Hand-over after the customer visit

The customer moulds small plastic parts and wants a toy of its own for the gift trade: a palm-sized indoor quadcopter whose four propellers run inside a protective cage. Beginners will fly it into walls, furniture and the floor. Plan for 200,000 a year.

What they need:
- It fits a gift-box tray of 90 x 90 x 35 mm and weighs no more than 40 g.
- A 12 mm test rod cannot reach the propellers from above or from the sides.
- It hovers for 4.5 minutes on one charge, from a 3.7 V supply, on no more than 10 W.
- At full throttle it lifts at least 1.4 times its own weight.
- It still flies after five falls of 1 m onto a hard floor, in any attitude.
- It obeys the two-stick 2.4 GHz handset that they already buy.
- It charges at 5 V from their USB-C lead, whose grip measures 12 x 6.4 mm. The socket must take a 20 N push from the plug.
- The battery can be replaced, but only with a tool.

It is used in dry rooms only.

They want to make it for 7 euros, battery included and handset not. Bought parts will take most of that, so every extra component will be questioned.

Two limits at their works. The tool room builds plain two-plate moulds without slides, and the presses do not reliably fill broad sections thinner than about 0.6 mm. Assembly is by hand at benches, by people who change jobs often, so parts that can go in the wrong way round will go in the wrong way round.

---

**Four discs in a palm-sized square**

Mass, lift and hover time pull against each other, so I start there. At 10 W for 4.5 minutes the craft uses 10 x 0.075 = 0.75 Wh, or 0.2 Ah at 3.7 V. A 250 mAh lithium polymer pouch covers that with a fifth to spare. It weighs 6.2 g with its protection board.

The cage can be a light frame with four ring guards, or one square shell that is also the airframe. Four rings of 34 mm have 427 mm of wall and still need a grille on top. A square of 80 mm has less than 320 mm and carries everything. I take the square.

How big? The 90 mm limit would allow 36 mm propellers, which cut the ideal hover power by 14 % at equal weight. But I first put the craft at 32 g, and adding up the pieces gives 36.5 g. About 12 g of that is cage, and growing it with the plan area adds about 3 g, which uses up the 40 g. I stay at 80 x 80 mm, with the rotor axes 43 mm apart and 31 mm propellers. The tips pass the nearest posts by about 1.1 mm.

The top is a lattice of round 0.9 mm bars at 45 degrees. They cross every 15 mm along a side, so the pitch is 10.6 mm and the gap 9.7 mm. The side windows are at most 9 mm wide. Both stop the 12 mm rod. A full lattice below would stand in the fast wake, so the underside has only struts, ribs and a few thin bars. A finger can get in there. In a toy that cannot stay: thin bars under the discs, and narrower gaps above and at the sides, must keep a child's finger off the blades. They cost lift and hover power, which have to be tested with them in place.

**Small fast propellers**

Each rotor must give about 10 g to hover, with a tenth lost in the cage. I estimate 29,500 rpm and 0.42 mN m. A gearbox would suit a larger, slower propeller, but the cage has no room for one, so the drive is direct.

Brushless motors would last longer. Each needs six transistors, 24 in all, where four brushed motors need four. The 7 euro aim decides for brushed 7 x 16 mm coreless motors. They give 0.58 mN m per ampere after 0.08 A of friction, so the hover takes 0.8 A and the current limit of 1.6 A gives 0.88 mN m. I rate them at 0.55 mN m for steady running. Their bushes carry the propeller.

Full throttle at 3.7 V should give 16.5 g a rotor. On the heavier mass that is 4 x 16.5 x 0.9 / 36.5 = 1.6 times the weight.

Two motors turn clockwise and two anticlockwise, for yaw. Two versions told apart by their lead colours would be mixed up at the benches, so one motor with neutral brushes, which runs equally well either way, serves all four cups. Two of the board's sockets are wired the other way round. One dot on blade and cup means clockwise, two mean anticlockwise.

The propellers are moulded in PA6, which flows into thin blades more readily than PP. The blades are 0.65 mm thick in the middle, just above the 0.6 mm or so that the presses need. That is heavy for this size and costs some lift. The edges thin to about 0.35 mm, so filling isn't shown: a trial mould must prove it, or the blades must be thicker. The hub has a 0.95 mm bore on a 1.0 mm shaft and grips it over 3 mm. Nothing else holds it, so the bore is held to ±0.03 mm and gauged.

**A cell that stands on edge**

Laid flat, the 16 mm wide cell and its walls would reach about 2 mm under each rotor disc at the cell's corners. There is height to spare, so it stands on edge along the spine and only 7 mm of it lies across. The body around it is a spine with two short wings, and its flanks are hollowed to follow the discs. The craft comes out 29 mm high, with the four motor cups as feet 2 mm below the belly.

One 0.8 mm FR4 board lies above the cell. It is 76.6 mm long, so it carries the lamps, the USB-C socket at the nose and the switch in the tail without a harness. The socket faces down. The plug's grip starts at y = 26 mm and the belly ends at 25. A rib of the upper shell bears on the board behind the socket. Its foot is about 0.75 mm thick and meets the board over the board's 6 mm width, so 20 N makes 4.5 MPa.

The switch joins the cell either to the regulator or to the charger, so the craft cannot start while it charges. A wire aerial of about 30 mm, a quarter wave at 2.4 GHz, runs under the roof.

**Parting a cage without slides**

At 200,000 a year, moulds for all the plastic parts pay for themselves. The shells and belly cover are PP. ABS would add about 2.4 g to some 14.6 g of mouldings, and PP takes knocks well.

The cage splits at z = 21 mm. Every side window runs to that seam, so plain steel forms it, and walls and bosses taper toward the seam. Eight screws close it from below. The two locating pegs are 1.2 and 1.8 mm thick, so the upper shell fits one way only.

The motor cups belong to the lower shell. A motor goes in from below, through a slit sleeve of 6.8 mm bore, up to two hooks over its top. Two barbs then close under its rim. The steel that forms the hooks' undersides leaves through the open foot. Three struts tie each cup to the rim, about 5 mm deep at the cup, and twin ribs tie it to the body.

**Falling on its back, falling on its feet**

Upside down, the motor pushes on its hooks. If the lattice gives about 3 mm, a fall of 1 m means some 330 g on average, and a motor with its propeller weighs 2.9 g: about 10 N, and 20 N at the peak if the lattice springs. The two hooks are 1.4 x 1.1 mm each, so the shear is 20 / 3.1 = 6.5 MPa. Bending is worse: 10 N on each, about 0.5 mm out from its web, makes 10 x 0.5 / (1.4 x 1.1² / 6) = 18 MPa. A quite flat landing may treble that, well past the 30 MPa or so at which PP yields, so the hooks must become wider or deeper.

In the same fall the cell's foam pads give. Across a bare gap of 1.1 mm it would strike the board, and a dented pouch can burn. So a foam strip under the board, 1.5 mm thick before it is squeezed, fills that gap, and no part or solder joint faces the cell. Four diagonal ribs of the upper shell back the board there. The chip capacitors are still what I worry about most. On its feet, the barbs carry the motors, and I expect them to set by about 0.1 mm in each flat fall. Five make 0.5 mm, but the leads under the motors clear the floor by only 0.3 mm: the barbs must be thicker or the feet longer.

**Leads and bench order**

Each motor's two 0.7 mm leads rise in the cup's slit and run between the twin ribs, past a keeper tab with a 0.6 mm gap. They end in a keyed plug under the board. The controller's 1.6 A limit keeps within the plugs' 2 A, and the total of 6.5 A within the cell's 7.5 A. No lead crosses a moving joint.

The order is:
1. Motors into the lower shell.
2. The soldered board with its foam strip, then two screws.
3. Propellers from their jig, each motor backed through its open foot.
4. Upper shell, then eight screws from below.
5. Motor plugs and leads, with the craft on its back.
6. Cell and pads into the belly cover, cell plug, cover, two screws.

Dots alone would not keep a propeller off the wrong cup. The jig sits on the lower shell's two pegs, so one way only, and its nests follow the outline and slope of the blades: each takes only the propeller of its own cup. The belly cover's screws sit 1.4 mm ahead of the middle. On the middle line they would also hold a cover put on backwards; here they come up 2.8 mm from the middle of their posts and find nothing to bite.

A new cell costs two screws and two fresh pads, because the old pads are stuck to the old cell. A new propeller costs eight, because it cannot pass the lattice.

**Against the brief**

- Tray: met, 80 x 80 x 29 mm.
- Mass: to be weighed with the finger guard in. Without it I estimate 32 g, or 36.5 g with the pieces added up. It must stay well within the 3.5 g left, because the hover's 10 W run out first.
- 12 mm rod: met, with gaps of 9.7 mm above and 9 mm at the sides. A thinner finger gets through, and the underside is more open still.
- A child's finger: missed. Still to be worked out are the widest gap that stops it at the age the customer sells to, bars at that spacing which the moulds can fill and release, and what they cost in weight, lift and hover power.
- 10 W: to be tested, 2.4 A x 3.7 V = 8.9 W expected in the hover without the finger guard. The motors are pulsed and see about 0.58 mN m/A x 3,090 rad/s + 0.8 A x 1 ohm = 2.6 V, so four take 4 x 0.8 x 2.6 = 8.3 W; losses and the board take the rest. Hover power grows with the weight to the power of 1.5, so a craft of 40 g would need 8.9 x (40 / 36.5)^1.5 = 10.2 W, before the guard's bars cost any thrust. Full throttle draws about 19 W.
- 4.5 minutes: to be tested. It takes 0.18 of the 0.25 Ah without the finger guard.
- Lift of 1.4: to be tested, 1.6 expected without the finger guard.
- Five falls: missed on paper, by the hooks in a flat landing on the back and by the barbs after five on the feet. Once hooks and barbs are stronger, to be tested, first of all the pouch, the board's capacitors and the barbs.
- Handset: to be tested for range and pairing.
- USB-C: the grip is met, with 1 mm to the belly. The 20 N push is to be tested on the assembled nose, and charging at 5 V with their own lead.
- Battery behind a tool: met, two screws.
- 7 euros: not costed; quotes for all the parts must be added up first. Brushed motors, four motor transistors, one board and moulds without slides serve it.

More weak spots stay open. Four pairs of leads are laid by hand, brushes wear, and the open cage lets in dust and hair; the customer has yet to say how many hours the motors must last. Beside the tail of the spine, the board reaches just under 1 mm past the upper shell and lies open from above, so the shell must widen there. A motor plug also fits its neighbour's socket, 6 mm away, which would turn the rotor backwards. With hands that change so often it will happen, and a hover test of every craft must catch it. Before release the sockets must move apart, or the leads become too short for the wrong one.

The model that follows has no finger guard yet, and its hooks, barbs, tail and motor sockets still need the changes above. Until it has them all, it is not released, and no production moulds or motors are ordered.

design.py (build123d, millimetres) builds the pieces and their assembly, and ends with product, the parts list, where each made piece names the folder of its shop programs. Its other words: bodies: what moves as one, the first standing still; joins: how the copies of a body hold; joints: a tree, each at 0 in the pose drawn; holds_by: the pair that keeps a setting, or hand, or load; stops: copies that meet at the end of a range; cables: drawn only; order: each copy with the way it comes from, and how far; show: about six seconds of the product at work; yearly: how many are made in a year; spec: the ratings, loads, sizes and flows of such a product; drives: what moves each axis; balances: it walks, flies, swims or balances; tolerances: datums, sizes and fits that matter, by piece. Part 1 of 2:

FILE: design.py
"""A palm-sized quadcopter in a square cage. The nose is at +y."""

import functools
import math

from build123d import *


# ---- Levels
TOP = 29  # upper face of the cage
SEAM = 21  # where the two shells meet
UNDER = 13  # lower face of the cage
BELLY = 2  # underside of the belly cover; the motor cups are the feet
PART = 0.6  # each shell is widest this far from its face, and tapers from there to the seam
UPPER_PART, LOWER_PART = TOP - PART, UNDER + PART
DRAFT, RIB_DRAFT = 1, 0.6  # posts, ribs and cored holes are slender, and take the smaller
WALL = 1  # at the root
PLATE = 0.9  # roofs and floors
RIB = 0.8
ROOT_R = 0.3  # inside corners
PLAY = 0.2  # between mouldings that locate each other

# ---- Cage
SIZE = 80
CORNER = 9.5
RIM_T = 1.5
UPPER_RIM, LOWER_RIM = 2, 2.2  # widths
RIM_EDGE = 0.5
POST_FROM, POST_TO, CORNER_POST = 16.5, 25, 33.5  # along a side, from its middle
END_POST, SIDE_POST = 9, 7.5  # half widths of the middle posts
WINDOW_R, WINDOW_LEAN = 1, 2
TONGUE_W, TONGUE_H, TONGUE_T = 3, 1.5, 0.75  # on each lower post, behind the upper one
BEAD_D, BEAD_AT, BEAD_OUT = 1.6, 18, 38.6  # stiffens each upper post
PIP_D, PIP_AT, PIP_OUT, PIP_H = 1.6, 13.5, 38.4, 2.1  # ejector pads on the lower rim
NODE = 15  # from one crossing of the lattice to the next, along a side
BAR_D = 0.9
BAR_END = SIZE / 2 - 1  # bars end inside the rim

# ---- Bosses, for 1.4 thread-forming screws
BOSS_OUT, BOSS_CORNER, BOSS_END = 37.3, 35.5, 7.2
UPPER_BOSS_D, LOWER_BOSS_D, BOSS_WEB = 3.5, 4.7, 2.1
SCREW_D, SCREW_L, SHORT_SCREW_L = 1.4, 5, 4
SCREW_HEAD_D, SCREW_HEAD_H = 2.7, 1.16
PILOT_D, PILOT_DEPTH, CLEAR_D, WELL_D = 1.1, 5.5, 1.6, 3.1
BOSS_FLOOR = 1.2  # under a screw's head
PEG_DS, PEG_H, LEAD_IN = (1.2, 1.8), 2, 0.3  # a thin peg on the left and a thick one on the right: the shells close one way only
DIMPLES, DIMPLE_D, DIMPLE_H = [(BOSS_END, -BOSS_OUT), (BOSS_OUT, 0)], 1.3, 0.15  # in the tops of two bosses
QUADRANTS = [(-1, 1), (1, 1), (1, -1), (-1, -1)]  # front left, front right, rear right, rear left
SCREW_BOSSES = [(x * across, y * along) for across, along in ((BOSS_CORNER, BOSS_CORNER), (BOSS_END, BOSS_OUT)) for x, y in QUADRANTS]  # corners and spine's ends
PEG_BOSSES = [(-BOSS_OUT, 0), (BOSS_OUT, 0)]

# ---- Body
FLANK = 21  # x and y of the hollow flanks' centres, and x of the wing tips' centres
UPPER_HALF, LOWER_HALF = 3.9, 4.3  # half widths of spine and wings
BODY_EDGE = 0.3
UPPER_WALL = 1.1  # at the root
SPINE_END, ROOM_END = SIZE / 2 - 0.5, SIZE / 2 - 1.2
LAMP_HALF, LAMP_FROM, LAMP_STEP = 5.5, 33, 0.4  # lamp box at the nose
LAMP_WINDOW_W, LAMP_WINDOW_H = 3, 2
POCKET_OUT, POCKET_FROM = 6.3, 26.5  # switch pocket at the tail's left
WING_FLOOR = 13  # the wings have a floor from here outward
POST_D = 3.2  # posts for the board's and the belly's screws
REST_D, REST_Y, REST_PEG_D = 2.4, 25.6, 1.3  # rest and peg under the board, behind the charging socket
NOSE_REST_Y = 37.2  # a rib carries the board from here to the nose
TAIL_RIB_Y = -26.5  # the board's tail lies between a rib of each shell
BACKING_FROM, BACKING_TO, BACKING_CLEAR = 3.9, 6.1, 2.2  # along each diagonal, a rib's foot on the board; the rest of the rib passes this high over it
LAMP_HOLE_D = 2  # under the tail lamp

# ---- Belly cover
BELLY_NOSE, BELLY_TAIL, BELLY_FLAT = 25, 26, 18
BELLY_NOSE_RISE, BELLY_TAIL_RISE = 5, 2.5
BELLY_EDGE = 0.8
BELLY_POSTS = [(-FLANK, 1.4), (FLANK, 1.4)]  # ahead of the middle: the screws of a cover put on backwards miss them
BELLY_WELL_H, BELLY_BOSS_H, BELLY_BOSS_D = 1.6, 2.6, 4.6
CHEEK_GAP, CHEEK_T = 9.6, 0.95  # two cheeks clamp the cell between its pads
LIP, LIP_LEAD, LIP_SLOT_W = 0.5, (0.8, 1.3), 1.6  # each has a lip over its pad, with a lead-in above and a slot in the floor below
END_STOP_H, GUSSET_L, CELL_PLAY = 1.8, 3, 0.5  # at the cell's ends
NIB_X, NIB_FROM, NIB_TO, NIB_H = 12, 4.2, 5.3, 1.2
AIR_SLOT_AT, AIR_SLOT_W, AIR_SLOT_L = (14, 2), 1.5, 6  # two in each wing

# ---- Rotors
ROTOR = 21.5  # x and y of each axis
DIAGONAL = ROTOR * math.sqrt(2)
MOTOR_D, MOTOR_L, MOTOR_TOP = 7, 16, 18.5  # coreless motor 7 x 16
MOTOR_OHMS, MOTOR_LIMIT = 1, 1.6  # the winding; the mean current in A to which the controller holds it
MOTOR_NOSE_D, MOTOR_NOSE_H, MOTOR_CAP = 2.5, 0.5, 0.4
SHAFT_D, SHAFT_OUT = 1, 6
MOTOR_SEAT = MOTOR_TOP - MOTOR_L
HUB_TOP = MOTOR_TOP + SHAFT_OUT
CAN_PRESS, WEB_PRESS, HUB_PRESS = 0.2, 0.15, 0.05  # on the diameters; the can is gripped at both its ends, by the sleeve's foot and by the hooks' webs
CUP_TOP, CUP_STEP = 15, 7.5
RING_D, RING_BORE, DRUM_D, SLEEVE_D, FOOT_D = 12, 9.2, 10.6, 8.9, 8.6
FOOT_BORE = 7.3  # the motor goes in from below, with its leads trailing
GRIP_RIB_ANGLE = 115  # two ribs carry the sleeve's grip up the drum, and miss the vents
BARB_BORE, BARB_ARC, BARB_LAND, BARB_PLAY = 6, 110, 0.4, 0.2  # the slit sleeve springs open, and two wide barbs close under the can's rim and carry it in a hard landing
VENT_W, VENT_H = 1.6, 2.3
CUP_POST_D, CUP_POST_AT, CUP_POST_TOP, CUP_POST_ANGLE = 1.7, 5.5, 18, 45
HOOK_BORE, HOOK_W, HOOK_T = 5.4, 1.4, 1.1  # each post carries a stiff hook over the can's top
HANDS = [-1, 1, -1, 1]  # how the rotors turn about +z, in the order of the quadrants
DOTS = {-1: 1, 1: 2}
DOT_D, DOT_H, DOT_PITCH, DOT_AT = 0.9, 0.15, 1.5, (5.5, -0.3)
STRUT_W, STRUT_EDGE, STRUT_DEEP = 1.2, 0.8, 10  # width at the parting and at the edges; lowest level, at the cup
STRUT_SIDE = (38.5, 5.5)  # where the side strut meets the rim
LOWER_NODE = 4 * ROTOR / 3  # the thin lower bars cross the axes here
DUCT_W, DUCT_TOP, TAB_W, TAB_T = 1.5, 15.5, 1.2, 0.8  # twin ribs that carry the motor leads
UPPER_TABS = [(15.5, 1), (23, -1)]  # distance from the centre, side
KEEPER_AT, KEEPER_GAP = 18, 0.6  # the lower tab; the leads click past it
WAIST = FLANK * math.sqrt(2) - (FLANK - LOWER_HALF)  # the lower body's outside, along a diagonal

PROP_D = 31
HUB_D, HUB_H, SPIGOT_D, HUB_L = 5, 3, 2.6, 5
HUB_LEAD = 2  # the bore's funnel; the rest of it grips the shaft
HUB_BORE_BAND = 0.03  # either way; the press alone holds a propeller on
BLADES = 3
BLADE_ROOT = 1.2
BLADE_LEAD = [(BLADE_ROOT, 1.2), (5.5, 2.3), (9, 2.7), (PROP_D / 2, 1.8)]  # along the blade, ahead of its axis
BLADE_TRAIL = [(PROP_D / 2, -1.9), (8.6, -5.6), (3, -2), (BLADE_ROOT, -1.4)]
BLADE_TIP_R, BLADE_HEEL_R = 1.2, 2
BLADE_AHEAD, BLADE_BEHIND, BLADE_CAMBER = 3.4, -6, 0.6  # the camber line runs past the widest chord
BLADE_SECTIONS = [  # radius, level and angle of the camber line; the section's nose and tail
    (0.5, 0.2, 32, 1.3, -1.5),
    (3, 0, 31, 1.9, -2.4),
    (5.5, -0.1, 30, 2.5, -3.9),
    (8.5, -0.2, 27, 2.9, -5.6),
    (11, -0.25, 25, 2.8, -4.7),
    (13.5, -0.3, 23, 2.5, -3.2),
    (16.5, -0.4, 20, 1.8, -1.6),
]
BLADE_T, BLADE_EDGE_T = 0.65, 0.25  # the outline trims the edges back to about 0.35; a thinner blade would not fill, even in nylon
AEROFOIL = [(0, 0), (0.08, 0.75), (0.25, 1), (0.45, 1), (0.65, 0.97), (0.85, 0.72), (1, 0)]  # share of the chord, share of the swell over the edges' thickness
BLADE_ANGLES = [20, 47, 42, 92]

# ---- Board, with its parts
BOARD_Z, BOARD_T = 20, 0.8
BOARD_HALF, BOARD_END, BOARD_WING = 3, 38.3, 18.3
BOARD_TAIL_OUT, BOARD_TAIL_FROM, BOARD_R = 4.6, 28, 0.8
BOARD_POSTS = [(-16, 0), (16, 0)]
SMALL_HEADER = dict(pitch=1.25, length=4.25, width=3.2, offset=0.45, height=4.2, pin=0.32, plug=5.4)  # PicoBlade 53047 and 51021
CELL_HEADER = dict(pitch=2, length=5.9, width=3.4, offset=0, height=6, pin=1, plug=10.5)  # BT2.0 flight-cell connector, whose plug stands 3.5 out of the shell; its sizes are estimated
SMALL_HOLE, CELL_HOLE, SWITCH_HOLE, AERIAL_HOLE = 0.5, 1.2, 0.9, 0.6
HEADER_WALL, HEADER_FLOOR, PIN_OUT = 0.4, 1.2, 2.2
MOTOR_SOCKETS = [(x * 6.2, y * 3, -x * 90) for x, y in QUADRANTS]  # x, y, angle
CELL_SOCKET = (0, -21.3, 90)
USB_Y = 32  # the charging socket; a plug's grip of 12 x 6.4 clears the belly's nose
USB_L, USB_W, USB_H = 8.94, 3.16, 6.8  # upright USB Type-C receptacle, with its mouth 0.2 inside the shell's face
USB_MOUTH, USB_DEEP, USB_TONGUE = (8.34, 2.56), 6.2, (6.69, 0.7, 4.45)  # USB Type-C
USB_LEGS, USB_LEG_HOLE = (2.4, 2.15), 0.7
USB_PEG_AT, USB_PEG_HOLE, USB_PEG_SLOT = 3.75, 0.66, (1, 0.58)
SWITCH_X, SWITCH_Y = -2.3, -33.5
NOSE_LAMP, TAIL_LAMP = (0, 37.2), (1.4, -36.3)
REST_HOLE = REST_PEG_D + PLAY
AERIAL_Y, AERIAL_D, AERIAL_RISE, AERIAL_BEND, AERIAL_RUN = 19, 0.5, 6.5, 2, 24.5  # soldered ahead of the cell, and runs aft under the roof

# ---- Slide switch SS12D00; it hangs under the board and slides along y
SLIDE_SWITCH_L = 8.5  # body length along the travel
SLIDE_SWITCH_W = 3.7  # body width
SLIDE_SWITCH_H = 3.5  # body height, along the lever
SLIDE_SWITCH_TURN = 0  # 0: lever up from the board, 90: lever level with the board
SLIDE_SWITCH_MID = 1.75  # height of the body's middle above the board
SLIDE_SWITCH_LEVER = 5  # how far the lever stands out
SLIDE_SWITCH_LEVER_X = 2  # lever size along the travel
SLIDE_SWITCH_LEVER_Y = 1.5  # lever size across
SLIDE_SWITCH_TRAVEL = 2  # travel from one position to the next
SLIDE_SWITCH_WAYS = 2  # positions
SLIDE_SWITCH_PINS = [[-2.5, 0], [0, 0], [2.5, 0]]  # pins' places on the board, x and y
SLIDE_SWITCH_PEGS = []  # x of the frame's solder legs, if it has them
SLIDE_SWITCH_PIN = 0.6  # pin width

# ---- Cell, on its edge along the spine
CELL_T, CELL_W, CELL_L, GUARD_L, GUARD_T = 7, 16, 31.5, 4.5, 3.6  # pouch cell 701630
CELL_Z = BELLY + PLATE
PAD_L, PAD_W, PAD_R, PAD_T = 10, 7, 1, 2  # foam on both flat faces; the cheeks squeeze it 35 %, and 20 to 50 % at the tolerances' ends
PAD_Y, PAD_Z = 5, 7.8  # the cell's top edge stays clear of the board
STRIP_W, STRIP_T = 5, 1.5  # foam under the board, which the cell squeezes to 1.1; no part or solder joint lies on that face over the cell
MOTOR_WIRE, CELL_WIRE = 0.7, 1  # 28 and 24 AWG
MOTOR_LOOP_Z, CELL_LOOP_Y = 7, -6  # the leads' slack lies in loops in the belly

ON_FLOOR = (Align.CENTER, Align.CENTER, Align.MIN)
HANGING = (Align.CENTER, Align.CENTER, Align.MAX)


# ---- Plans that the mouldings share

def cage_plan(inset=0):
    with BuildSketch() as plan:
        RectangleRounded(SIZE - 2 * inset, SIZE - 2 * inset, CORNER - inset)
    return plan.sketch


def body_plan(half, nose, tail):
    """The four-pointed body: a spine, two round wing tips and four hollow flanks."""
    with BuildSketch() as plan:
        with BuildLine():
            for way, behind, ahead in ((1, tail, nose), (-1, nose, tail)):
                Polyline((-way * half, -way * behind), (way * half, -way * behind), (way * half, -way * FLANK))
                RadiusArc((way * half, -way * FLANK), (way * FLANK, -way * half), FLANK - half)
                ThreePointArc((way * FLANK, -way * half), (way * (FLANK + half), 0), (way * FLANK, way * half))
                RadiusArc((way * FLANK, way * half), (way * half, way * FLANK), FLANK - half)
                Line((way * half, way * FLANK), (way * half, way * ahead))
        make_face()
    return plan.sketch


def box_plan(x0, x1, y0, y1):
    with BuildSketch() as plan:
        with Locations(((x0 + x1) / 2, (y0 + y1) / 2)):
            Rectangle(abs(x1 - x0), abs(y1 - y0))
    return plan.sketch


def round_plan(d, places):
    with BuildSketch() as plan:
        with Locations(*places):
            Circle(d / 2)
    return plan.sketch


def along_sides(at, out):
    """Eight places, two on each side of the cage, each with its y pointing outward."""
    return [Rot(0, 0, turn) * Pos(way * at, out) for turn in (0, 90, 180, 270) for way in (-1, 1)]


def prism(plan, z0, z1, taper=0, mode=Mode.ADD):
    """Extrudes the plan from level z0 to z1; a positive taper narrows it on the way."""
    extrude(Pos(0, 0, z0) * plan, abs(z1 - z0), dir=(0, 0, 1 if z1 > z0 else -1), taper=taper, mode=mode)


def drafted(plan, face, part, edge=0, draft=DRAFT):
    """A block of one shell: straight from its face to the parting, then drafted to the seam."""
    with BuildPart() as block:
        prism(plan, part, face)
        if edge:
            fillet(block.edges().group_by(Axis.Z)[-1 if face > SEAM else 0], edge)
        prism(plan, part, SEAM, draft)
    return block.part


def hollow(plan, root, draft=DRAFT):
    """Cuts a room that opens from its root toward the seam."""
    with BuildPart(mode=Mode.PRIVATE) as room:
        prism(plan, root, SEAM, -draft)
        fillet(room.edges().group_by(Axis.Z)[-1 if root > SEAM else 0], ROOT_R)
    add(room.part, mode=Mode.SUBTRACT)


def bar(start, end, z):
    a, b = Vector(*start, z), Vector(*end, z)
    return Solid.make_cylinder(BAR_D / 2, (b - a).length, Plane(a, z_dir=b - a))


def cage_half(face, part, rim):
    """The rim of one shell with its posts and windows."""
    way = 1 if face < SEAM else -1
    sill = face + way * RIM_T
    lean = abs(SEAM - sill) * math.tan(math.radians(WINDOW_LEAN))
    with BuildPart() as half:
        add(drafted(cage_plan(), face, part, RIM_EDGE, RIB_DRAFT))
        hollow(cage_plan(WALL), sill, RIB_DRAFT)
        prism(cage_plan(rim), face, sill, mode=Mode.SUBTRACT)
        for plane, middle in ((Plane.XZ, END_POST), (Plane.YZ, SIDE_POST)):
            with BuildSketch(plane) as windows:
                for a, b in ((middle, POST_FROM), (POST_TO, CORNER_POST)):
                    Polygon((a + lean, sill), (b - lean, sill), (b, SEAM), (a, SEAM), align=None)
                fillet([v for v in windows.vertices() if abs(v.Y - sill) < 0.01], WINDOW_R)
                mirror(about=Plane.YZ)
            extrude(amount=SIZE, both=True, mode=Mode.SUBTRACT)
    return half.part


def cut_lamp_window():
    with Locations((0, SIZE / 2, SEAM)):
        Box(LAMP_WINDOW_W, 4 * WALL, LAMP_WINDOW_H, mode=Mode.SUBTRACT)


def cut_pilot(places, z, way, d=PILOT_D):
    """Cored holes with a lead-in, from level z upward (way 1) or downward (-1)."""
    with BuildPart(mode=Mode.PRIVATE) as hole:
        prism(round_plan(d, [(0, 0)]), 0, PILOT_DEPTH, RIB_DRAFT)
        Cone(d / 2 + LEAD_IN / 2, d / 2 - LEAD_IN / 2, 2 * LEAD_IN, align=ON_FLOOR)
    with Locations(*[Location((x, y, z), (0 if way > 0 else 180, 0, 0)) for x, y in places]):
        add(hole.part, mode=Mode.SUBTRACT)


def add_peg(places, z, d, height):
    with BuildPart(mode=Mode.PRIVATE) as peg:
        Cylinder(d / 2, height, align=ON_FLOOR)
        chamfer(peg.edges().group_by(Axis.Z)[-1], LEAD_IN)
    with Locations(*[(x, y, z) for x, y in places]):
        add(peg.part)


# ---- Mouldings

@functools.cache
def make_upper_shell():
    with BuildPart() as shell:
        add(cage_half(TOP, UPPER_PART, UPPER_RIM))

        # lattice
        ends = [((-BOSS_CORNER, BOSS_CORNER), (BOSS_CORNER, -BOSS_CORNER)), ((-BOSS_CORNER, -BOSS_CORNER), (BOSS_CORNER, BOSS_CORNER))]
        ends += [((x * BAR_END, y * (k * NODE - BAR_END)), (x * (k * NODE - BAR_END), y * BAR_END)) for k in range(1, 5) for x, y in QUADRANTS]
        add([bar(start, end, UPPER_PART) for start, end in ends])

        # body and lamp box
        add(drafted(body_plan(UPPER_HALF, SPINE_END, SPINE_END), TOP, UPPER_PART, BODY_EDGE))
        add(drafted(box_plan(-LAMP_HALF, LAMP_HALF, LAMP_FROM, SPINE_END), TOP - LAMP_STEP, UPPER_PART))
        hollow(body_plan(UPPER_HALF - UPPER_WALL, ROOM_END, ROOM_END), TOP - PLATE)
        hollow(box_plan(WALL - LAMP_HALF, LAMP_HALF - WALL, LAMP_FROM + WALL, ROOM_END - 0.1), TOP - LAMP_STEP - PLATE)
        cut_lamp_window()

        # ribs keep the board down at its tail and over the charging socket
        for y in (TAIL_RIB_Y, USB_Y):
            prism(box_plan(WALL / 2 - UPPER_HALF, UPPER_HALF - WALL / 2, y - WALL / 2, y + WALL / 2), TOP - PLATE, BOARD_Z + BOARD_T, DRAFT)

        # four ribs from the flanks back its middle, where the cell meets it in a fall onto the lattice
        for end, clear in ((WAIST - WALL, BACKING_CLEAR), (BACKING_TO, 0)):
            with BuildSketch(mode=Mode.PRIVATE) as backing:
                with PolarLocations(BACKING_FROM, 4, 45):
                    Rectangle(end - BACKING_FROM, PLATE, align=(Align.MIN, Align.CENTER))
            prism(backing.sketch, TOP - PLATE, BOARD_Z + BOARD_T + clear, RIB_DRAFT)

        # bosses, each joined to the post behind it
        with BuildSketch(mode=Mode.PRIVATE) as bosses:
            with Locations(*[Location((x, y), 45 * round(math.degrees(math.atan2(y, x)) / 45)) for x, y in SCREW_BOSSES + PEG_BOSSES]):
                Circle(UPPER_BOSS_D / 2)
                Rectangle(BOSS_WEB, UPPER_BOSS_D, align=(Align.MIN, Align.CENTER))
        add(drafted(bosses.sketch, TOP, UPPER_PART))
        cut_pilot(SCREW_BOSSES, SEAM, 1)
        for place, d in zip(PEG_BOSSES, PEG_DS):
            cut_pilot([place], SEAM, 1, d + PLAY)
        prism(round_plan(DIMPLE_D, DIMPLES), TOP - DIMPLE_H, TOP, mode=Mode.SUBTRACT)

        add(drafted(round_plan(BEAD_D, along_sides(BEAD_AT, BEAD_OUT)), TOP, UPPER_PART))
    return shell.part


def strut(end, short):
    """From the cup at the origin toward a place on the rim, ending short of it; deep at the cup."""
    def section(at, low, high):
        with BuildSketch(Plane(way * at, x_dir=Vector(0, 0, 1).cross(way), z_dir=way)) as cut:
            Polygon((STRUT_EDGE / 2, low), (STRUT_W / 2, LOWER_PART), (STRUT_EDGE / 2, high), (-STRUT_EDGE / 2, high), (-STRUT_W / 2, LOWER_PART), (-STRUT_EDGE / 2, low), align=None)
        return cut.sketch

    run = Vector(end[0] - ROTOR, end[1] - ROTOR).rotate(Axis.Z, -45)
    way = run.normalized()
    with BuildPart() as rib:
        loft([section(RING_BORE / 2 + 0.2, STRUT_DEEP, CUP_TOP - 0.2), section(run.length - short, UNDER + 0.1, UNDER + RIM_T - 0.1)], ruled=True)
    return rib.part


def cup_rib(profile, width):
    """A rib in a cup, from its profile (radius, level), of that width at its top."""
    low, high = min(z for r, z in profile), max(z for r, z in profile)
    root = width / 2 + (high - low) * math.tan(math.radians(RIB_DRAFT))
    with BuildPart() as rib:
        with BuildSketch(Plane.XZ):
            Polygon(*profile, align=None)
        extrude(amount=width, both=True)
        with BuildSketch(Plane.YZ):
            Polygon((-root, low), (root, low), (width / 2, high), (-width / 2, high), align=None)
        extrude(amount=RING_D, mode=Mode.INTERSECT)
    return rib.part


def hook_way():
    """The room under a cup's hooks, which widens down to the foot."""
    tip = HOOK_W / 2 + PLAY
    root = tip + MOTOR_TOP * math.tan(math.radians(DRAFT))
    with BuildPart() as way:
        prism(round_plan(MOTOR_D - WEB_PRESS, [(0, 0)]), MOTOR_TOP, 0, -RIB_DRAFT)
        with BuildSketch(Plane.YZ.rotated((0, 0, CUP_POST_ANGLE))):
            Polygon((-root, 0), (root, 0), (tip, MOTOR_TOP), (-tip, MOTOR_TOP), align=None)
        extrude(amount=MOTOR_D, both=True, mode=Mode.INTERSECT)
    return way.part


@functools.cache
def motor_cup():
    """One cup with its struts and the twin ribs for its leads; x points away from the craft's centre."""
    grip, ledge = (MOTOR_D - CAN_PRESS) / 2, MOTOR_SEAT - BARB_PLAY
    with BuildPart() as cup:
        # drum, with vents at its shoulder
        with BuildSketch(Plane.XZ):
            Polygon((SLEEVE_D / 2, CUP_STEP), (DRUM_D / 2, CUP_STEP), (RING_D / 2, LOWER_PART), (RING_D / 2, CUP_TOP), (RING_BORE / 2, CUP_TOP), (SLEEVE_D / 2, CUP_STEP + PLATE), align=None)
        revolve(axis=Axis.Z)
        with Locations((0, 0, CUP_STEP)), PolarLocations(DRUM_D / 2, 2, -45, 180):
            Box(DRUM_D / 2, VENT_W, VENT_H, align=ON_FLOOR, mode=Mode.SUBTRACT)

        # sleeve that grips the can
        with BuildSketch(Plane.XZ):
            Polygon((FOOT_BORE / 2, 0), (FOOT_D / 2 - LEAD_IN, 0), (FOOT_D / 2, LEAD_IN), (SLEEVE_D / 2, CUP_STEP), (SLEEVE_D / 2, CUP_STEP + PLATE), (grip, CUP_STEP + PLATE), (grip, ledge), align=None)
        revolve(axis=Axis.Z)

        # two barbs on the flanks of its slit, with a long lead-in below and a square face above
        with BuildPart(mode=Mode.PRIVATE) as barb:
            with BuildSketch(Plane.XZ):
                Polygon((FOOT_BORE / 2 + 0.1, 0), (FOOT_BORE / 2 + 0.1, ledge), (BARB_BORE / 2, ledge), (BARB_BORE / 2, ledge - BARB_LAND), align=None)
            revolve(axis=Axis.Z, revolution_arc=BARB_ARC)
        with PolarLocations(0, 2, 90 - BARB_ARC / 2):
            add(barb.part)

        # two ribs carry its bore on up the drum
        root, front, back = CUP_STEP + LEAD_IN, HOOK_BORE / 2, RING_BORE / 2 + LEAD_IN
        with PolarLocations(0, 2, GRIP_RIB_ANGLE):
            add(cup_rib([(front, root), (back, root), (back, UNDER), (front, UNDER)], RIB))
        prism(round_plan(2 * grip, [(0, 0)]), ledge, CUP_TOP, -RIB_DRAFT, Mode.SUBTRACT)

        # two posts, each with a web that runs up the can and hooks over it
        top = MOTOR_TOP + HOOK_T
        with PolarLocations(0, 2, CUP_POST_ANGLE):
            add(cup_rib([(front, root), (back, root), (back, UNDER), (CUP_POST_AT, UNDER), (CUP_POST_AT, CUP_POST_TOP), (RING_BORE / 2, top), (front, top)], HOOK_W))
        add(hook_way(), mode=Mode.SUBTRACT)
        with Locations((0, 0, UNDER)), PolarLocations(CUP_POST_AT, 2, CUP_POST_ANGLE):
            Cone(CUP_POST_D / 2, CUP_POST_D / 2 - 0.1, CUP_POST_TOP - UNDER, align=ON_FLOOR)

        add([strut((BOSS_CORNER, BOSS_CORNER), LOWER_BOSS_D / 2 - 0.4), strut((BOSS_END, BOSS_OUT), LOWER_BOSS_D / 2 - 0.4), strut(STRUT_SIDE, 0)])
        prism(box_plan(WAIST - WALL / 2 - DIAGONAL, -RING_BORE / 2 - 0.1, -DUCT_W / 2 - RIB, DUCT_W / 2 + RIB), UNDER, DUCT_TOP)
    return cup.part


def diagonals():
    """Each cup's place, with x pointing away from the centre."""
    return [Location((x * ROTOR, y * ROTOR, 0), math.degrees(math.atan2(y, x))) for x, y in QUADRANTS]


def dots(hand):
    """Where the dots that mark a hand lie in their row."""
    return [(k - (DOTS[hand] - 1) / 2) * DOT_PITCH for k in range(DOTS[hand])]


def tab_plan(at, side):
    return box_plan(at - DIAGONAL - TAB_W / 2, at - DIAGONAL + TAB_W / 2, 0, side * DUCT_W / 2)


def tongued_rib():
    """Stands against the inside of a lower post, which is y = 0."""
    with BuildPart() as rib:
        prism(box_plan(-TONGUE_W / 2, TONGUE_W / 2, -TONGUE_T - PLAY, WALL / 2), UNDER + RIM_T, SEAM, RIB_DRAFT)
        with BuildSketch(Plane.YZ):
            face, back = -PLAY / 2, -PLAY / 2 - TONGUE_T
            Polygon((back, SEAM), (face, SEAM), (face, SEAM + TONGUE_H - 2 * LEAD_IN), (face - LEAD_IN, SEAM + TONGUE_H), (back, SEAM + TONGUE_H), align=None)
        extrude(amount=TONGUE_W / 2 - 0.1, both=True)
    return rib.part


def lead_way():
    """The room for one motor's leads, about its cup: a slit in the cup, the gap between the twin ribs less their tabs, a notch in the body."""
    flare = UNDER * math.tan(math.radians(DRAFT))
    with BuildPart() as way:
        with BuildSketch(Plane.YZ):
            Polygon((-DUCT_W / 2 - flare, 0), (DUCT_W / 2 + flare, 0), (DUCT_W / 2, UNDER), (DUCT_W / 2, DUCT_TOP), (-DUCT_W / 2, DUCT_TOP), (-DUCT_W / 2, UNDER), align=None)
        extrude(amount=WAIST - 2 * WALL - DIAGONAL)
        for tab in UPPER_TABS:
            prism(tab_plan(*tab), DUCT_TOP, DUCT_TOP - TAB_T, mode=Mode.SUBTRACT)
        with BuildSketch(Plane.YZ.offset(KEEPER_AT - DIAGONAL)):
            tip = DUCT_W / 2 - KEEPER_GAP
            Polygon((-DUCT_W / 2, UNDER), (tip - LEAD_IN, UNDER), (tip, LOWER_PART - 0.1), (tip, UNDER + TAB_T), (-DUCT_W / 2, UNDER + TAB_T), align=None)
        extrude(amount=TAB_W / 2, both=True, mode=Mode.SUBTRACT)
    return way.part


def lower_body():
    """The lower shell's body with its lamp box and switch pocket, still solid."""
    with BuildPart() as body:
        add(drafted(body_plan(LOWER_HALF, SPINE_END, SPINE_END), UNDER, LOWER_PART))
        fillet([e for e in body.edges().group_by(Axis.Z)[-1] if abs(e.center().Y) < ROOM_END], BODY_EDGE)
        add(drafted(box_plan(-LAMP_HALF, LAMP_HALF, LAMP_FROM, SPINE_END), UNDER, LOWER_PART))
        add(drafted(box_plan(-POCKET_OUT, 0, -POCKET_FROM, -SPINE_END), UNDER, LOWER_PART))
        add(drafted(box_plan(0, BOSS_END, LOWER_BOSS_D / 3 - BOSS_OUT, -SPINE_END), UNDER, LOWER_PART))
    return body.part


def lower_room():
    """The room in that body, less the board's seat."""
    floor, wall = UNDER + PLATE, LOWER_HALF - WALL / 2
    with BuildPart() as room:
        prism(body_plan(LOWER_HALF - WALL, ROOM_END, ROOM_END), floor, SEAM, -DRAFT)
        prism(box_plan(WALL - LAMP_HALF, LAMP_HALF - WALL, LAMP_FROM + WALL, ROOM_END), floor, SEAM, -DRAFT)
        prism(box_plan(WALL - POCKET_OUT, 0, -POCKET_FROM - WALL, -ROOM_END), floor, SEAM, -DRAFT)

        # the floor is open to the belly, and for the switch's lever, the charging socket and the tail lamp
        with BuildSketch(Plane.XY.offset(UNDER)):
            add(body_plan(LOWER_HALF - WALL, BELLY_NOSE - WALL, BELLY_TAIL - WALL))
            Rectangle(2 * WING_FLOOR, SIZE, mode=Mode.INTERSECT)
            with Locations((SWITCH_X, SWITCH_Y)):
                RectangleRounded(SLIDE_SWITCH_LEVER_Y + 0.8, SLIDE_SWITCH_LEVER_X + SLIDE_SWITCH_TRAVEL + 1, 0.4)
            with Locations((0, USB_Y)):
                SlotOverall(USB_L + 2 * PLAY, USB_W + 2 * PLAY, rotation=90)
            with Locations(TAIL_LAMP):
                Circle(LAMP_HOLE_D / 2)
        extrude(amount=PLATE, dir=(0, 0, 1))

        # two posts, a rest and two ribs carry the board
        ribs = box_plan(-wall, wall, TAIL_RIB_Y - WALL / 2, TAIL_RIB_Y + WALL / 2), box_plan(-WALL / 2, WALL / 2, NOSE_REST_Y, SPINE_END)
        for plan in (round_plan(POST_D, BOARD_POSTS), round_plan(REST_D, [(0, REST_Y)]), *ribs):
            prism(plan, floor, BOARD_Z, DRAFT, Mode.SUBTRACT)
    return room.part


@functools.cache
def make_lower_shell():
    post_rib, way = tongued_rib(), lead_way()
    with BuildPart() as shell:
        add(cage_half(UNDER, LOWER_PART, LOWER_RIM))
        prism(round_plan(PIP_D, along_sides(PIP_AT, PIP_OUT)), UNDER, UNDER + PIP_H)

        # a rib on each post ends in a tongue
        with Locations(*along_sides((POST_FROM + POST_TO) / 2, SIZE / 2 - WALL)):
            add(post_rib)

        # cups and struts, and the thin bars between them
        cup = diagonals()[1] * motor_cup()
        left = cup.mirror(Plane.YZ)
        add([cup, left, cup.mirror(Plane.XZ), left.mirror(Plane.XZ)])
        for place, hand in zip(diagonals(), HANDS):
            prism(round_plan(DOT_D, [place * Pos((RING_D + RING_BORE) / 4, at) for at in dots(hand)]), CUP_TOP, CUP_TOP + 2 * DOT_H)
        reach = LOWER_NODE / (STRUT_SIDE[0] - STRUT_SIDE[1])
        meets = (ROTOR + reach * (STRUT_SIDE[0] - ROTOR), -ROTOR - reach * (STRUT_SIDE[1] - ROTOR))
        stub, wall = LOWER_NODE - ROTOR, LOWER_HALF - WALL / 2
        ends = ((wall, LOWER_NODE - wall), meets), ((stub, ROTOR), (wall, ROTOR - stub + wall)), ((ROTOR, stub), (ROTOR - stub + wall, wall))
        add([bar((x * a[0], y * a[1]), (x * b[0], y * b[1]), LOWER_PART) for a, b in ends for x, y in QUADRANTS])

        # body
        add(lower_body())
        add(lower_room(), mode=Mode.SUBTRACT)
        cut_lamp_window()
        with Locations(*diagonals()):
            add(way, mode=Mode.SUBTRACT)

        # bosses, cored from below
        add(drafted(round_plan(LOWER_BOSS_D, SCREW_BOSSES + PEG_BOSSES), UNDER, LOWER_PART))
        prism(round_plan(WELL_D, SCREW_BOSSES + PEG_BOSSES), UNDER, SEAM - BOSS_FLOOR, DRAFT, Mode.SUBTRACT)
        prism(round_plan(CLEAR_D, SCREW_BOSSES), SEAM - BOSS_FLOOR, SEAM, mode=Mode.SUBTRACT)
        for place, d in zip(PEG_BOSSES, PEG_DS):
            add_peg([place], SEAM, d, PEG_H)

        # the board's pilot holes and peg
        cut_pilot(BOARD_POSTS, BOARD_Z, -1)
        add_peg([(0, REST_Y)], BOARD_Z, REST_PEG_D, BOARD_T + 2 * LEAD_IN)

        # posts for the belly cover, cored from both ends
        prism(round_plan(POST_D, BELLY_POSTS), UNDER, BELLY + BELLY_BOSS_H, DRAFT)
        cut_pilot(BELLY_POSTS, BELLY + BELLY_BOSS_H, 1)
        prism(round_plan(CLEAR_D, BELLY_POSTS), UNDER + PLATE, BELLY + BELLY_BOSS_H + PILOT_DEPTH, DRAFT, Mode.SUBTRACT)
    return shell.part


def belly_block(inset):
    """The belly's outside, or with an inset the room in it."""
    low = BELLY + inset
    with BuildPart() as block:
        prism(body_plan(LOWER_HALF - inset, BELLY_NOSE - inset, BELLY_TAIL - inset), UNDER, low, DRAFT)
        with BuildSketch(Plane.YZ):
            Polygon((BELLY_FLAT - inset / 3, low), (BELLY_NOSE, low), (BELLY_NOSE, low + BELLY_NOSE_RISE + inset / 4), align=None)
            Polygon((-BELLY_TAIL, low + BELLY_TAIL_RISE), (-BELLY_TAIL, low), (inset / 6 - BELLY_FLAT, low), align=None)
        extrude(amount=SIZE, both=True, mode=Mode.SUBTRACT)
        sides = [e for e in block.edges() if e.length > 1 and e.bounding_box().max.Z < UNDER - 1 and abs((e % 0.5).X) < 0.999]
        fillet(sides, ROOT_R if inset else BELLY_EDGE)
    return block.part


def cheek(root):
    """A wall as thick as its lip, with a rib behind each end and a lead-in at its top."""
    with BuildPart() as wall:
        with BuildSketch(mode=Mode.PRIVATE) as plan:
            with Locations((CHEEK_GAP / 2 - LIP - 0.1, 0)):
                Rectangle(LIP + 0.1 + CHEEK_T, PAD_L + WALL, align=(Align.MIN, Align.CENTER))
                with GridLocations(0, PAD_L, 1, 2):
                    Rectangle(LIP + CHEEK_T + GUSSET_L, WALL, align=(Align.MIN, Align.CENTER))
        prism(plan.sketch, root, UNDER, RIB_DRAFT)
        top = wall.faces().sort_by(Axis.Z)[-1]
        chamfer(top.edges().sort_by(Axis.X)[0], *LIP_LEAD, reference=top)
    return wall.part


def lip_ways():
    """The room under each cheek's lip, which widens down through the floor."""
    top, face, half = PAD_Z + PAD_W / 2, CHEEK_GAP / 2, (PAD_L + WALL) / 2 + PLAY
    lean = (top - BELLY) * math.tan(math.radians(RIB_DRAFT))
    with BuildPart() as way:
        with BuildSketch(Plane.XY.offset(BELLY)):
            add(box_plan(face + lean - LIP_SLOT_W, face + lean, PAD_Y - half - lean, PAD_Y + half + lean))
        with BuildSketch(Plane.XY.offset(top)):
            add(box_plan(face - LIP - PLAY, face, PAD_Y - half, PAD_Y + half))
        loft()
        mirror(about=Plane.YZ)
    return way.part


@functools.cache
def make_belly_cover():
    root = CELL_Z - 0.2
    with BuildPart() as cover:
        add(belly_block(0))
        add(belly_block(PLATE), mode=Mode.SUBTRACT)

        # two cheeks for the cell's pads, two end stops on gussets, and a rib under each nib
        with BuildPart(mode=Mode.PRIVATE) as cradle:
            with Locations((0, PAD_Y)), PolarLocations(0, 2):
                add(cheek(root))
            for y in (-1, 1):
                end = y * (CELL_L / 2 + CELL_PLAY)
                prism(box_plan(-FLANK / 2, FLANK / 2, end, end + y * PLATE), root, CELL_Z + END_STOP_H, DRAFT)
                prism(box_plan(-PLATE / 2, PLATE / 2, end, end + y * (PLATE + GUSSET_L)), root, CELL_Z + END_STOP_H, DRAFT)
            for x, y in QUADRANTS:
                prism(box_plan(x * NIB_X - WALL / 2, x * NIB_X + WALL / 2, y * (NIB_FROM - PLAY), y * FLANK / 2), root, UNDER, RIB_DRAFT)
            add(belly_block(PLATE / 2), mode=Mode.INTERSECT)
        add(cradle.part)
        add(lip_ways(), mode=Mode.SUBTRACT)

        # four nibs enter the lower shell
        for x, y in QUADRANTS:
            with BuildSketch(Plane.YZ.offset(x * NIB_X)):
                a, b = y * NIB_FROM, y * NIB_TO
                Polygon((a, UNDER), (b, UNDER), (b, UNDER + NIB_H / 2), (b - y * LEAD_IN, UNDER + NIB_H), (a, UNDER + NIB_H), align=None)
            extrude(amount=TAB_T / 2, both=True)

        # air slots in the floor
        with BuildSketch(Plane.XY.offset(BELLY)):
            with GridLocations(2 * AIR_SLOT_AT[0], 2 * AIR_SLOT_AT[1], 2, 2):
                SlotOverall(AIR_SLOT_L, AIR_SLOT_W)
        extrude(amount=PLATE, mode=Mode.SUBTRACT)

        # wells for the screws
        prism(round_plan(BELLY_BOSS_D, BELLY_POSTS), CELL_Z, BELLY + BELLY_BOSS_H, DRAFT)
        prism(round_plan(WELL_D, BELLY_POSTS), BELLY, BELLY + BELLY_WELL_H, DRAFT, Mode.SUBTRACT)
        prism(round_plan(CLEAR_D, BELLY_POSTS), BELLY, BELLY + BELLY_BOSS_H, mode=Mode.SUBTRACT)
    return cover.part


def blade_plan():
    with BuildSketch() as plan:
        with BuildLine():
            Spline(*BLADE_LEAD)
            Polyline(BLADE_LEAD[-1], *BLADE_TRAIL, BLADE_LEAD[0])
        make_face()
        fillet(plan.vertices().group_by(Axis.X)[-1], BLADE_TIP_R)
        fillet(plan.vertices().sort_by(Axis.Y)[0], BLADE_HEEL_R)
    return plan.sketch


def camber(level, angle, y):
    """The level of a blade's camber line, y ahead of the blade's axis."""
    share = (BLADE_AHEAD - y) / (BLADE_AHEAD - BLADE_BEHIND)
    return level - (BLADE_AHEAD - y) * math.tan(math.radians(angle)) + 4 * BLADE_CAMBER * share * (1 - share)


@functools.cache
def blade():
    """A cambered aerofoil along x, with a rounded nose and a feathered tail."""
    with BuildPart() as wing:
        for radius, level, angle, nose, tail in BLADE_SECTIONS:
            stations = [(nose + share * (tail - nose), (BLADE_EDGE_T + swell * (BLADE_T - BLADE_EDGE_T)) / math.cos(math.radians(angle))) for share, swell in AEROFOIL]
            back, face = ([(y, camber(level, angle, y) + way * t / 2) for y, t in stations] for way in (1, -1))
            with BuildSketch(Plane.YZ.offset(radius)):
                with BuildLine():
                    Spline(*back)
                    Line(back[-1], face[-1])
                    Spline(*face[::-1])
                    Line(face[0], back[0])
                make_face()
        loft()
        extrude(blade_plan(), PROP_D, both=True, mode=Mode.INTERSECT)
    return wing.part


def propeller(hand):
    """The hub's top is z = 0. It is pressed on with a flat pad, which stops on the shaft's end when the two are flush."""
    ball = (DOT_D ** 2 / 4 + DOT_H ** 2) / (2 * DOT_H)
    with BuildPart() as rotor:
        Cylinder(HUB_D / 2, HUB_H, align=HANGING)
        Cylinder(SPIGOT_D / 2, HUB_L, align=HANGING)
        with PolarLocations(0, BLADES):
            add(blade())
        Hole((SHAFT_D - HUB_PRESS) / 2)
        with Locations((0, 0, -HUB_L)):
            Cone((SHAFT_D + LEAD_IN) / 2, (SHAFT_D - HUB_PRESS) / 2, HUB_LEAD, align=ON_FLOOR, mode=Mode.SUBTRACT)
        for at in dots(hand):
            point, normal = blade().find_intersection_points(Axis((DOT_AT[0] + at, DOT_AT[1], 0), (0, 0, -1)))[0]
            with Locations(point + normal * (ball - DOT_H)):
                Sphere(ball, mode=Mode.SUBTRACT)
        if hand < 0:
            mirror(about=Plane.XZ, mode=Mode.REPLACE)
    return rotor.part


@functools.cache
def make_propeller_ccw():
    return propeller(1)


@functools.cache
def make_propeller_cw():
    return propeller(-1)


# ---- Board and pad

def header_pins(place, header):
    """The places of pin 1, which is plus except at the anticlockwise rotors' sockets, and pin 2."""
    x, y, turn = place
    return [(Location((x, y, 0), turn) * Pos(way * header["pitch"] / 2, 0)).position for way in (1, -1)]


def board_plan():
    with BuildSketch() as plan:
        add(body_plan(BOARD_HALF, BOARD_END, BOARD_END))
        Rectangle(2 * BOARD_WING, SIZE, mode=Mode.INTERSECT)
        add(box_plan(-BOARD_TAIL_OUT, 0, -BOARD_TAIL_FROM, -BOARD_END))
        fillet([v for v in plan.vertices() if abs(v.Y) > FLANK + 1 or abs(v.X) > BOARD_WING - 1], BOARD_R - 0.1)
    return plan.sketch


@functools.cache
def make_flight_board():
    with BuildPart() as board:
        extrude(board_plan(), BOARD_T, dir=(0, 0, 1))
        for d, places in (
            (CLEAR_D, BOARD_POSTS),
            (REST_HOLE, [(0, REST_Y)]),
            (SMALL_HOLE, [pin for place in MOTOR_SOCKETS for pin in header_pins(place, SMALL_HEADER)]),
            (CELL_HOLE, header_pins(CELL_SOCKET, CELL_HEADER)),
            (SWITCH_HOLE, [(SWITCH_X, SWITCH_Y + along) for along, across in SLIDE_SWITCH_PINS]),
            (AERIAL_HOLE, [(0, AERIAL_Y)]),
            (USB_LEG_HOLE, [(x * USB_LEGS[1], USB_Y + y * USB_LEGS[0]) for x, y in QUADRANTS]),
            (USB_PEG_HOLE, [(0, USB_Y - USB_PEG_AT)]),
        ):
            with Locations(*places):
                Hole(d / 2)
        with BuildSketch():
            with Locations((0, USB_Y + USB_PEG_AT)):
                SlotOverall(*USB_PEG_SLOT, rotation=90)
        extrude(amount=BOARD_T, mode=Mode.SUBTRACT)
    return board.part


def make_cell_pad():
    with BuildPart() as pad:
        with BuildSketch():
            RectangleRounded(PAD_L, PAD_W, PAD_R)
        extrude(amount=PAD_T)
    return pad.part


def make_board_strip():
    """Hangs under the board, as long as the pouch."""
    with BuildPart() as strip:
        Box(STRIP_W, CELL_L - GUARD_L, STRIP_T, align=HANGING)
    return strip.part


# ---- Bought parts

def make_motor_can():
    with BuildPart() as can:
        Cylinder(MOTOR_D / 2, MOTOR_L, align=HANGING)
        fillet(can.edges().group_by(Axis.Z)[-1], 0.4)
        Cylinder(MOTOR_NOSE_D / 2, MOTOR_NOSE_H, align=ON_FLOOR)  # front bush
        with Locations((0, 0, -MOTOR_L)):
            Cylinder(MOTOR_D / 2 - 0.5, MOTOR_CAP, align=ON_FLOOR, mode=Mode.SUBTRACT)  # the brush cap lies inside the rim
        with PolarLocations(MOTOR_D * 0.3, 3):
            Hole(0.35, 0.6)  # vent dimples
        Hole(SHAFT_D / 2 + 0.03, MOTOR_L - 2)
    return can.part


def make_motor_shaft():
    with BuildPart() as shaft:
        with Locations((0, 0, SHAFT_OUT)):
            Cylinder(SHAFT_D / 2, SHAFT_OUT + MOTOR_L - 3, align=HANGING)
        chamfer(shaft.edges().group_by(Axis.Z)[-1], 0.1)
    return shaft.part


def socket(pitch, length, width, offset, height, pin, plug):
    """A shrouded two-pole header that hangs under the board; the origin lies between its pins."""
    with BuildPart() as header:
        with Locations((0, offset, 0)):
            Box(length, width, height, align=HANGING)
            with Locations((0, 0, -HEADER_FLOOR)):
                Box(length - 2 * HEADER_WALL, width - 2 * HEADER_WALL, height, align=HANGING, mode=Mode.SUBTRACT)
                with Locations((0, width / 2, 0)):
                    Box(pitch, 2 * HEADER_WALL, height, align=HANGING, mode=Mode.SUBTRACT)  # keyway
        with Locations((-pitch / 2, 0, PIN_OUT), (pitch / 2, 0, PIN_OUT)):
            Cylinder(pin / 2, PIN_OUT + height - 1, align=HANGING)
    return header.part


def plug(pitch, length, width, offset, height, pin, plug):
    """The keyed housing that mates with it, about the same origin."""
    with BuildPart() as housing:
        with Locations((0, offset, -HEADER_FLOOR)):
            Box(length - 2 * HEADER_WALL, width - 2 * HEADER_WALL, plug - HEADER_FLOOR, align=HANGING)
            with Locations((0, width / 2 - HEADER_WALL, 0)):
                Box(pitch - 0.1, 2 * HEADER_WALL, plug - HEADER_FLOOR, align=HANGING)  # key
        with Locations((0, offset, -plug)):
            Box(length, width - 2 * HEADER_WALL, 0.6, align=ON_FLOOR)  # grip
        with Locations((-pitch / 2, 0, 0), (pitch / 2, 0, 0)):
            Cylinder(pin / 2, height - 0.5, align=HANGING, mode=Mode.SUBTRACT)
    return housing.part


def make_small_socket():
    return socket(**SMALL_HEADER)


def make_motor_plug():
    return plug(**SMALL_HEADER)


def make_cell_socket():
    return socket(**CELL_HEADER)


def make_cell_plug():
    return plug(**CELL_HEADER)


def make_charging_socket():
    """Hangs under the board, with its length along x."""
    with BuildPart() as receptacle:
        with BuildSketch():
            SlotOverall(USB_L, USB_W)
        extrude(amount=-USB_H)
        with BuildSketch(Plane.XY.offset(-USB_H)):
            SlotOverall(*USB_MOUTH)
        extrude(amount=USB_DEEP, mode=Mode.SUBTRACT)
        with Locations((0, 0, USB_DEEP - USB_H)):
            Box(*USB_TONGUE, align=HANGING)
        with GridLocations(2 * USB_LEGS[0], 0, 2, 1):
            Box(0.5, 2 * USB_LEGS[1] + 0.3, 0.3, align=HANGING)  # the shell's four legs
        with GridLocations(2 * USB_LEGS[0], 2 * USB_LEGS[1], 2, 2):
            Box(0.5, 0.3, BOARD_T, align=ON_FLOOR)
        with GridLocations(2 * USB_PEG_AT, 0, 2, 1):
            Cylinder(0.25, BOARD_T - PLAY, align=ON_FLOOR)  # locating pegs
    return receptacle.part


def make_slide_switch_body():
    run = SLIDE_SWITCH_TRAVEL * (SLIDE_SWITCH_WAYS - 1)
    with BuildPart() as body:
        with Locations(Location((0, 0, SLIDE_SWITCH_MID), (SLIDE_SWITCH_TURN, 0, 0))):
            Box(SLIDE_SWITCH_L - 0.4, SLIDE_SWITCH_W - 0.4, SLIDE_SWITCH_H)  # base
            with Locations((0, 0, 0.4)):
                Box(SLIDE_SWITCH_L, SLIDE_SWITCH_W, SLIDE_SWITCH_H - 0.8)  # steel frame folded round it
            with Locations((0, 0, SLIDE_SWITCH_H / 2)):
                Box(SLIDE_SWITCH_LEVER_X + run + 0.2, SLIDE_SWITCH_LEVER_Y + 0.2, 2, mode=Mode.SUBTRACT)
        with Locations(*[(x, y, -1.2) for x, y in SLIDE_SWITCH_PINS]):
            Box(SLIDE_SWITCH_PIN, 0.4, 4)
        for x in SLIDE_SWITCH_PEGS:
            with Locations((x, 0, -1)):
                Box(0.3, 1.1, 4)
    return body.part


def make_slide_switch_lever():
    with BuildPart() as lever:  # drawn at the -x end of its travel
        with Locations(Location((-SLIDE_SWITCH_TRAVEL * (SLIDE_SWITCH_WAYS - 1) / 2, 0, SLIDE_SWITCH_MID), (SLIDE_SWITCH_TURN, 0, 0))):
            with Locations((0, 0, SLIDE_SWITCH_H / 2 - 0.95)):
                Box(SLIDE_SWITCH_LEVER_X, SLIDE_SWITCH_LEVER_Y, SLIDE_SWITCH_LEVER + 0.95, align=(Align.CENTER, Align.CENTER, Align.MIN))
    return lever.part


def make_aerial():
    with BuildPart() as wire:
        with BuildLine(Plane.YZ):
            FilletPolyline((0, 0), (0, AERIAL_RISE), (AERIAL_RUN, AERIAL_RISE), radius=AERIAL_BEND)
        with BuildSketch():
            Circle(AERIAL_D / 2)
        sweep()
    return wire.part

def make_cell():
    with BuildPart() as cell:
        with Locations((0, GUARD_L / 2, 0)):
            Box(CELL_T, CELL_L - GUARD_L, CELL_W, align=ON_FLOOR)
        fillet(cell.edges().filter_by(Axis.Y), 0.2 * CELL_T)  # the seams are folded along the sides
        fillet(cell.faces().sort_by(Axis.Y)[-1].edges(), 0.1 * CELL_T)
    return cell.part


def make_cell_guard():
    with BuildPart() as guard:
        with Locations((0, (GUARD_L - CELL_L) / 2, CELL_W / 2)):
            Box(GUARD_T, GUARD_L, CELL_W - 1.5)
        fillet(guard.faces().sort_by(Axis.Y)[0].edges(), 0.5)
    return guard.part


def tapping_screw(length):
    with BuildPart() as screw:
        with BuildSketch(Plane.XZ):
            Polygon((0, -length), (0.15, -length), (SCREW_D / 2, 0.8 * SCREW_D - length), (SCREW_D / 2, 0), (SCREW_HEAD_D / 2, 0), (SCREW_HEAD_D / 2, SCREW_HEAD_H), (0, SCREW_HEAD_H), align=None)
        revolve(axis=Axis.Z)
        fillet(screw.edges().group_by(Axis.Z)[-1], 0.5)
        with Locations((0, 0, SCREW_HEAD_H)), PolarLocations(0, 2, 0, 180):
            Box(SCREW_D, 0.35, 0.6, align=HANGING, mode=Mode.SUBTRACT)  # cross recess
    return screw.part


def make_screw():
    return tapping_screw(SCREW_L)


def make_board_screw():
    return tapping_screw(SHORT_SCREW_L)


# ---- Leads

def motor_lead(k, pole):
    """From the brush cap up the cup's slit, between the twin ribs, round a loop in the belly and into the plug."""
    cup = diagonals()[k]
    pins = header_pins(MOTOR_SOCKETS[k], SMALL_HEADER)
    beside = math.copysign(0.52 * MOTOR_WIRE, (pins[pole] - pins[1 - pole]).dot(cup.y_axis.direction))
    bend, rise, level = 3.2 * MOTOR_WIRE, MOTOR_D / 2 + 0.8 * MOTOR_WIRE, (UNDER + DUCT_TOP) / 2
    cap, wall = MOTOR_SEAT + MOTOR_CAP, DIAGONAL - WAIST + WALL / 2
    at = lambda inward, z: (cup * Pos(-inward, beside, z)).position
    inward, up = (at(1, 0) - at(0, 0)), Vector(0, 0, 1)
    pin, drop = pins[pole] + up * (BOARD_Z - SMALL_HEADER["plug"]), at(wall + bend, MOTOR_LOOP_Z + bend)
    toward = Vector(pin.X - drop.X, pin.Y - drop.Y).normalized()
    stations = [(at(rise - 2 * bend, cap), -up), (at(rise - bend, cap - bend), inward), (at(rise, cap), up), (at(rise, level - bend), up), (at(rise + bend, level), inward),
                (at(wall, level), inward), (at(wall + bend, level - bend), -up), (drop, -up), (drop + (toward - up) * bend, toward), (drop + toward * 2 * bend, up), (pin, up)]
    return [["frame", list(p), list(d)] for p, d in stations]


def cell_lead(pole):
    """From the guard forward along the cell, round a loop behind the cheek, back past the guard and up into the plug; nearly 40 long, so that the cover can lie beside the craft."""
    pin = header_pins(CELL_SOCKET, CELL_HEADER)[pole]
    mouth, bend = BOARD_Z - CELL_HEADER["plug"], (3 + 1.1 * pole) * CELL_WIRE
    side, shoulder, high, low = CELL_T / 2 + 0.7 * CELL_WIRE, GUARD_L - CELL_L / 2, mouth + bend, mouth - bend
    ahead, up = Vector(0, 1, 0), Vector(0, 0, 1)
    neck = Vector(GUARD_T / 2 + 0.9 * CELL_WIRE, -CELL_L / 2, low)
    toward = Vector(pin.X - neck.X, pin.Y - neck.Y).normalized()
    stations = [((GUARD_T / 2, shoulder - 3.3 * CELL_WIRE, high), Vector(1, 0.2, 0).normalized()), ((side, shoulder - 0.3, high), ahead), ((side, CELL_LOOP_Y, high), ahead),
                ((side, CELL_LOOP_Y + bend, mouth), -up), ((side, CELL_LOOP_Y, low), -ahead), ((side, shoulder + CELL_WIRE, low), -ahead), (neck, toward),
                (pin + up * low - toward * bend, toward), (pin + up * mouth, up)]
    return [["frame", list(p), list(d)] for p, d in stations]


if __name__ == "__main__":
    can, shaft, cw, ccw = make_motor_can(), make_motor_shaft(), make_propeller_cw(), make_propeller_ccw()
    small_socket, motor_plug, screw, board_screw = make_small_socket(), make_motor_plug(), make_screw(), make_board_screw()
    pad = make_cell_pad()
    axes = [Pos(x * ROTOR, y * ROTOR) for x, y in QUADRANTS]
    hubs = [axis * Pos(0, 0, HUB_TOP) * Rot(0, 0, turn) for axis, turn in zip(axes, BLADE_ANGLES)]
    on_board = lambda x, y, turn=0: Location((x, y, BOARD_Z), turn)
    switch = on_board(SWITCH_X, SWITCH_Y, 90) * Rot(180, 0, 0)
    assembly = Compound(children=[
        Location() * make_lower_shell(),  # Lower shell-1
        Location() * make_upper_shell(),  # Upper shell-1
        Location() * make_belly_cover(),  # Belly cover-1
        *[axis * Pos(0, 0, MOTOR_TOP) * can for axis in axes],  # Motor can
        *[axis * Pos(0, 0, MOTOR_TOP) * shaft for axis in axes],  # Motor shaft
        *[hub * cw for hub in hubs[::2]],  # Propeller CW
        *[hub * ccw for hub in hubs[1::2]],  # Propeller CCW
        on_board(0, 0) * make_flight_board(),  # Flight board-1
        on_board(0, GUARD_L / 2) * make_board_strip(),  # Board strip-1
        *[on_board(*place) * small_socket for place in MOTOR_SOCKETS],  # Motor socket
        *[on_board(*place) * motor_plug for place in MOTOR_SOCKETS],  # Motor plug
        on_board(0, USB_Y, 90) * make_charging_socket(),  # Charging socket-1
        on_board(*CELL_SOCKET) * make_cell_socket(),  # Cell socket-1
        on_board(*CELL_SOCKET) * make_cell_plug(),  # Cell plug-1
        switch * make_slide_switch_body(),  # Switch body-1
        switch * make_slide_switch_lever(),  # Switch lever-1
        on_board(0, AERIAL_Y, 180) * make_aerial(),  # Aerial-1
        *[Pos(0, PAD_Y, PAD_Z) * Rot(0, 0, turn) * Plane.YZ.offset(CELL_T / 2).location * pad for turn in (0, 180)],  # Cell pad
        Pos(0, 0, CELL_Z) * make_cell(),  # Cell-1
        Pos(0, 0, CELL_Z) * make_cell_guard(),  # Cell guard-1
        *[Location((x, y, SEAM - BOSS_FLOOR), (180, 0, 0)) * screw for x, y in SCREW_BOSSES],  # Shell screw
        *[Location((x, y, BELLY + BELLY_WELL_H), (180, 0, 0)) * screw for x, y in BELLY_POSTS],  # Belly screw
        *[Pos(x, y, BOARD_Z + BOARD_T) * board_screw for x, y in BOARD_POSTS],  # Board screw
    ])

ROTORS = ["front left", "front right", "rear right", "rear left"]
PROPELLERS = ["Propeller CW-1", "Propeller CCW-1", "Propeller CW-2", "Propeller CCW-2"]
CANS = ["Motor can-1", "Motor can-2", "Motor can-3", "Motor can-4"]
SHAFTS = ["Motor shaft-1", "Motor shaft-2", "Motor shaft-3", "Motor shaft-4"]
LEAD_COLOURS = ("red", "blue")  # pin 1, pin 2
MOTOR = "coreless motor 7 x 16, neutral brushes for either direction (clockwise with plus on red), fast winding of 1 ohm, shaft 1 x 6, 3.7 V 1.3 A, 60000 rpm without load, 28 AWG leads (red on pin 1, blue on pin 2)"
CELL = "lithium polymer pouch cell 701630, 3.7 V, 250 mAh, 30 C, with protection board (cuts at 8 A, 4.25 V and 2.8 V) and leads"
SWITCH = "slide switch SPDT, 8.5 x 3.7, 2 mm travel, lever 5, 0.5 A"
CONTACTS = "brass contacts in nylon"
CAN = {"material": "steel, nickel plated", "finish": "nickel", "grams": 2.5}
SHAFT = {"material": "stainless steel", "finish": "steel", "grams": 0.15}
UP, DOWN = [0, 0, 1], [0, 0, -1]


def copies(name, count):
    return [f"{name}-{k + 1}" for k in range(count)]


def throttle(*turns):
    """How far each rotor has turned, each in its own direction."""
    return {name: hand * 360 * n for name, hand, n in zip(ROTORS, HANDS, turns)}


product = {
    "name": "Caged mini quadcopter",
    "yearly": 200000,
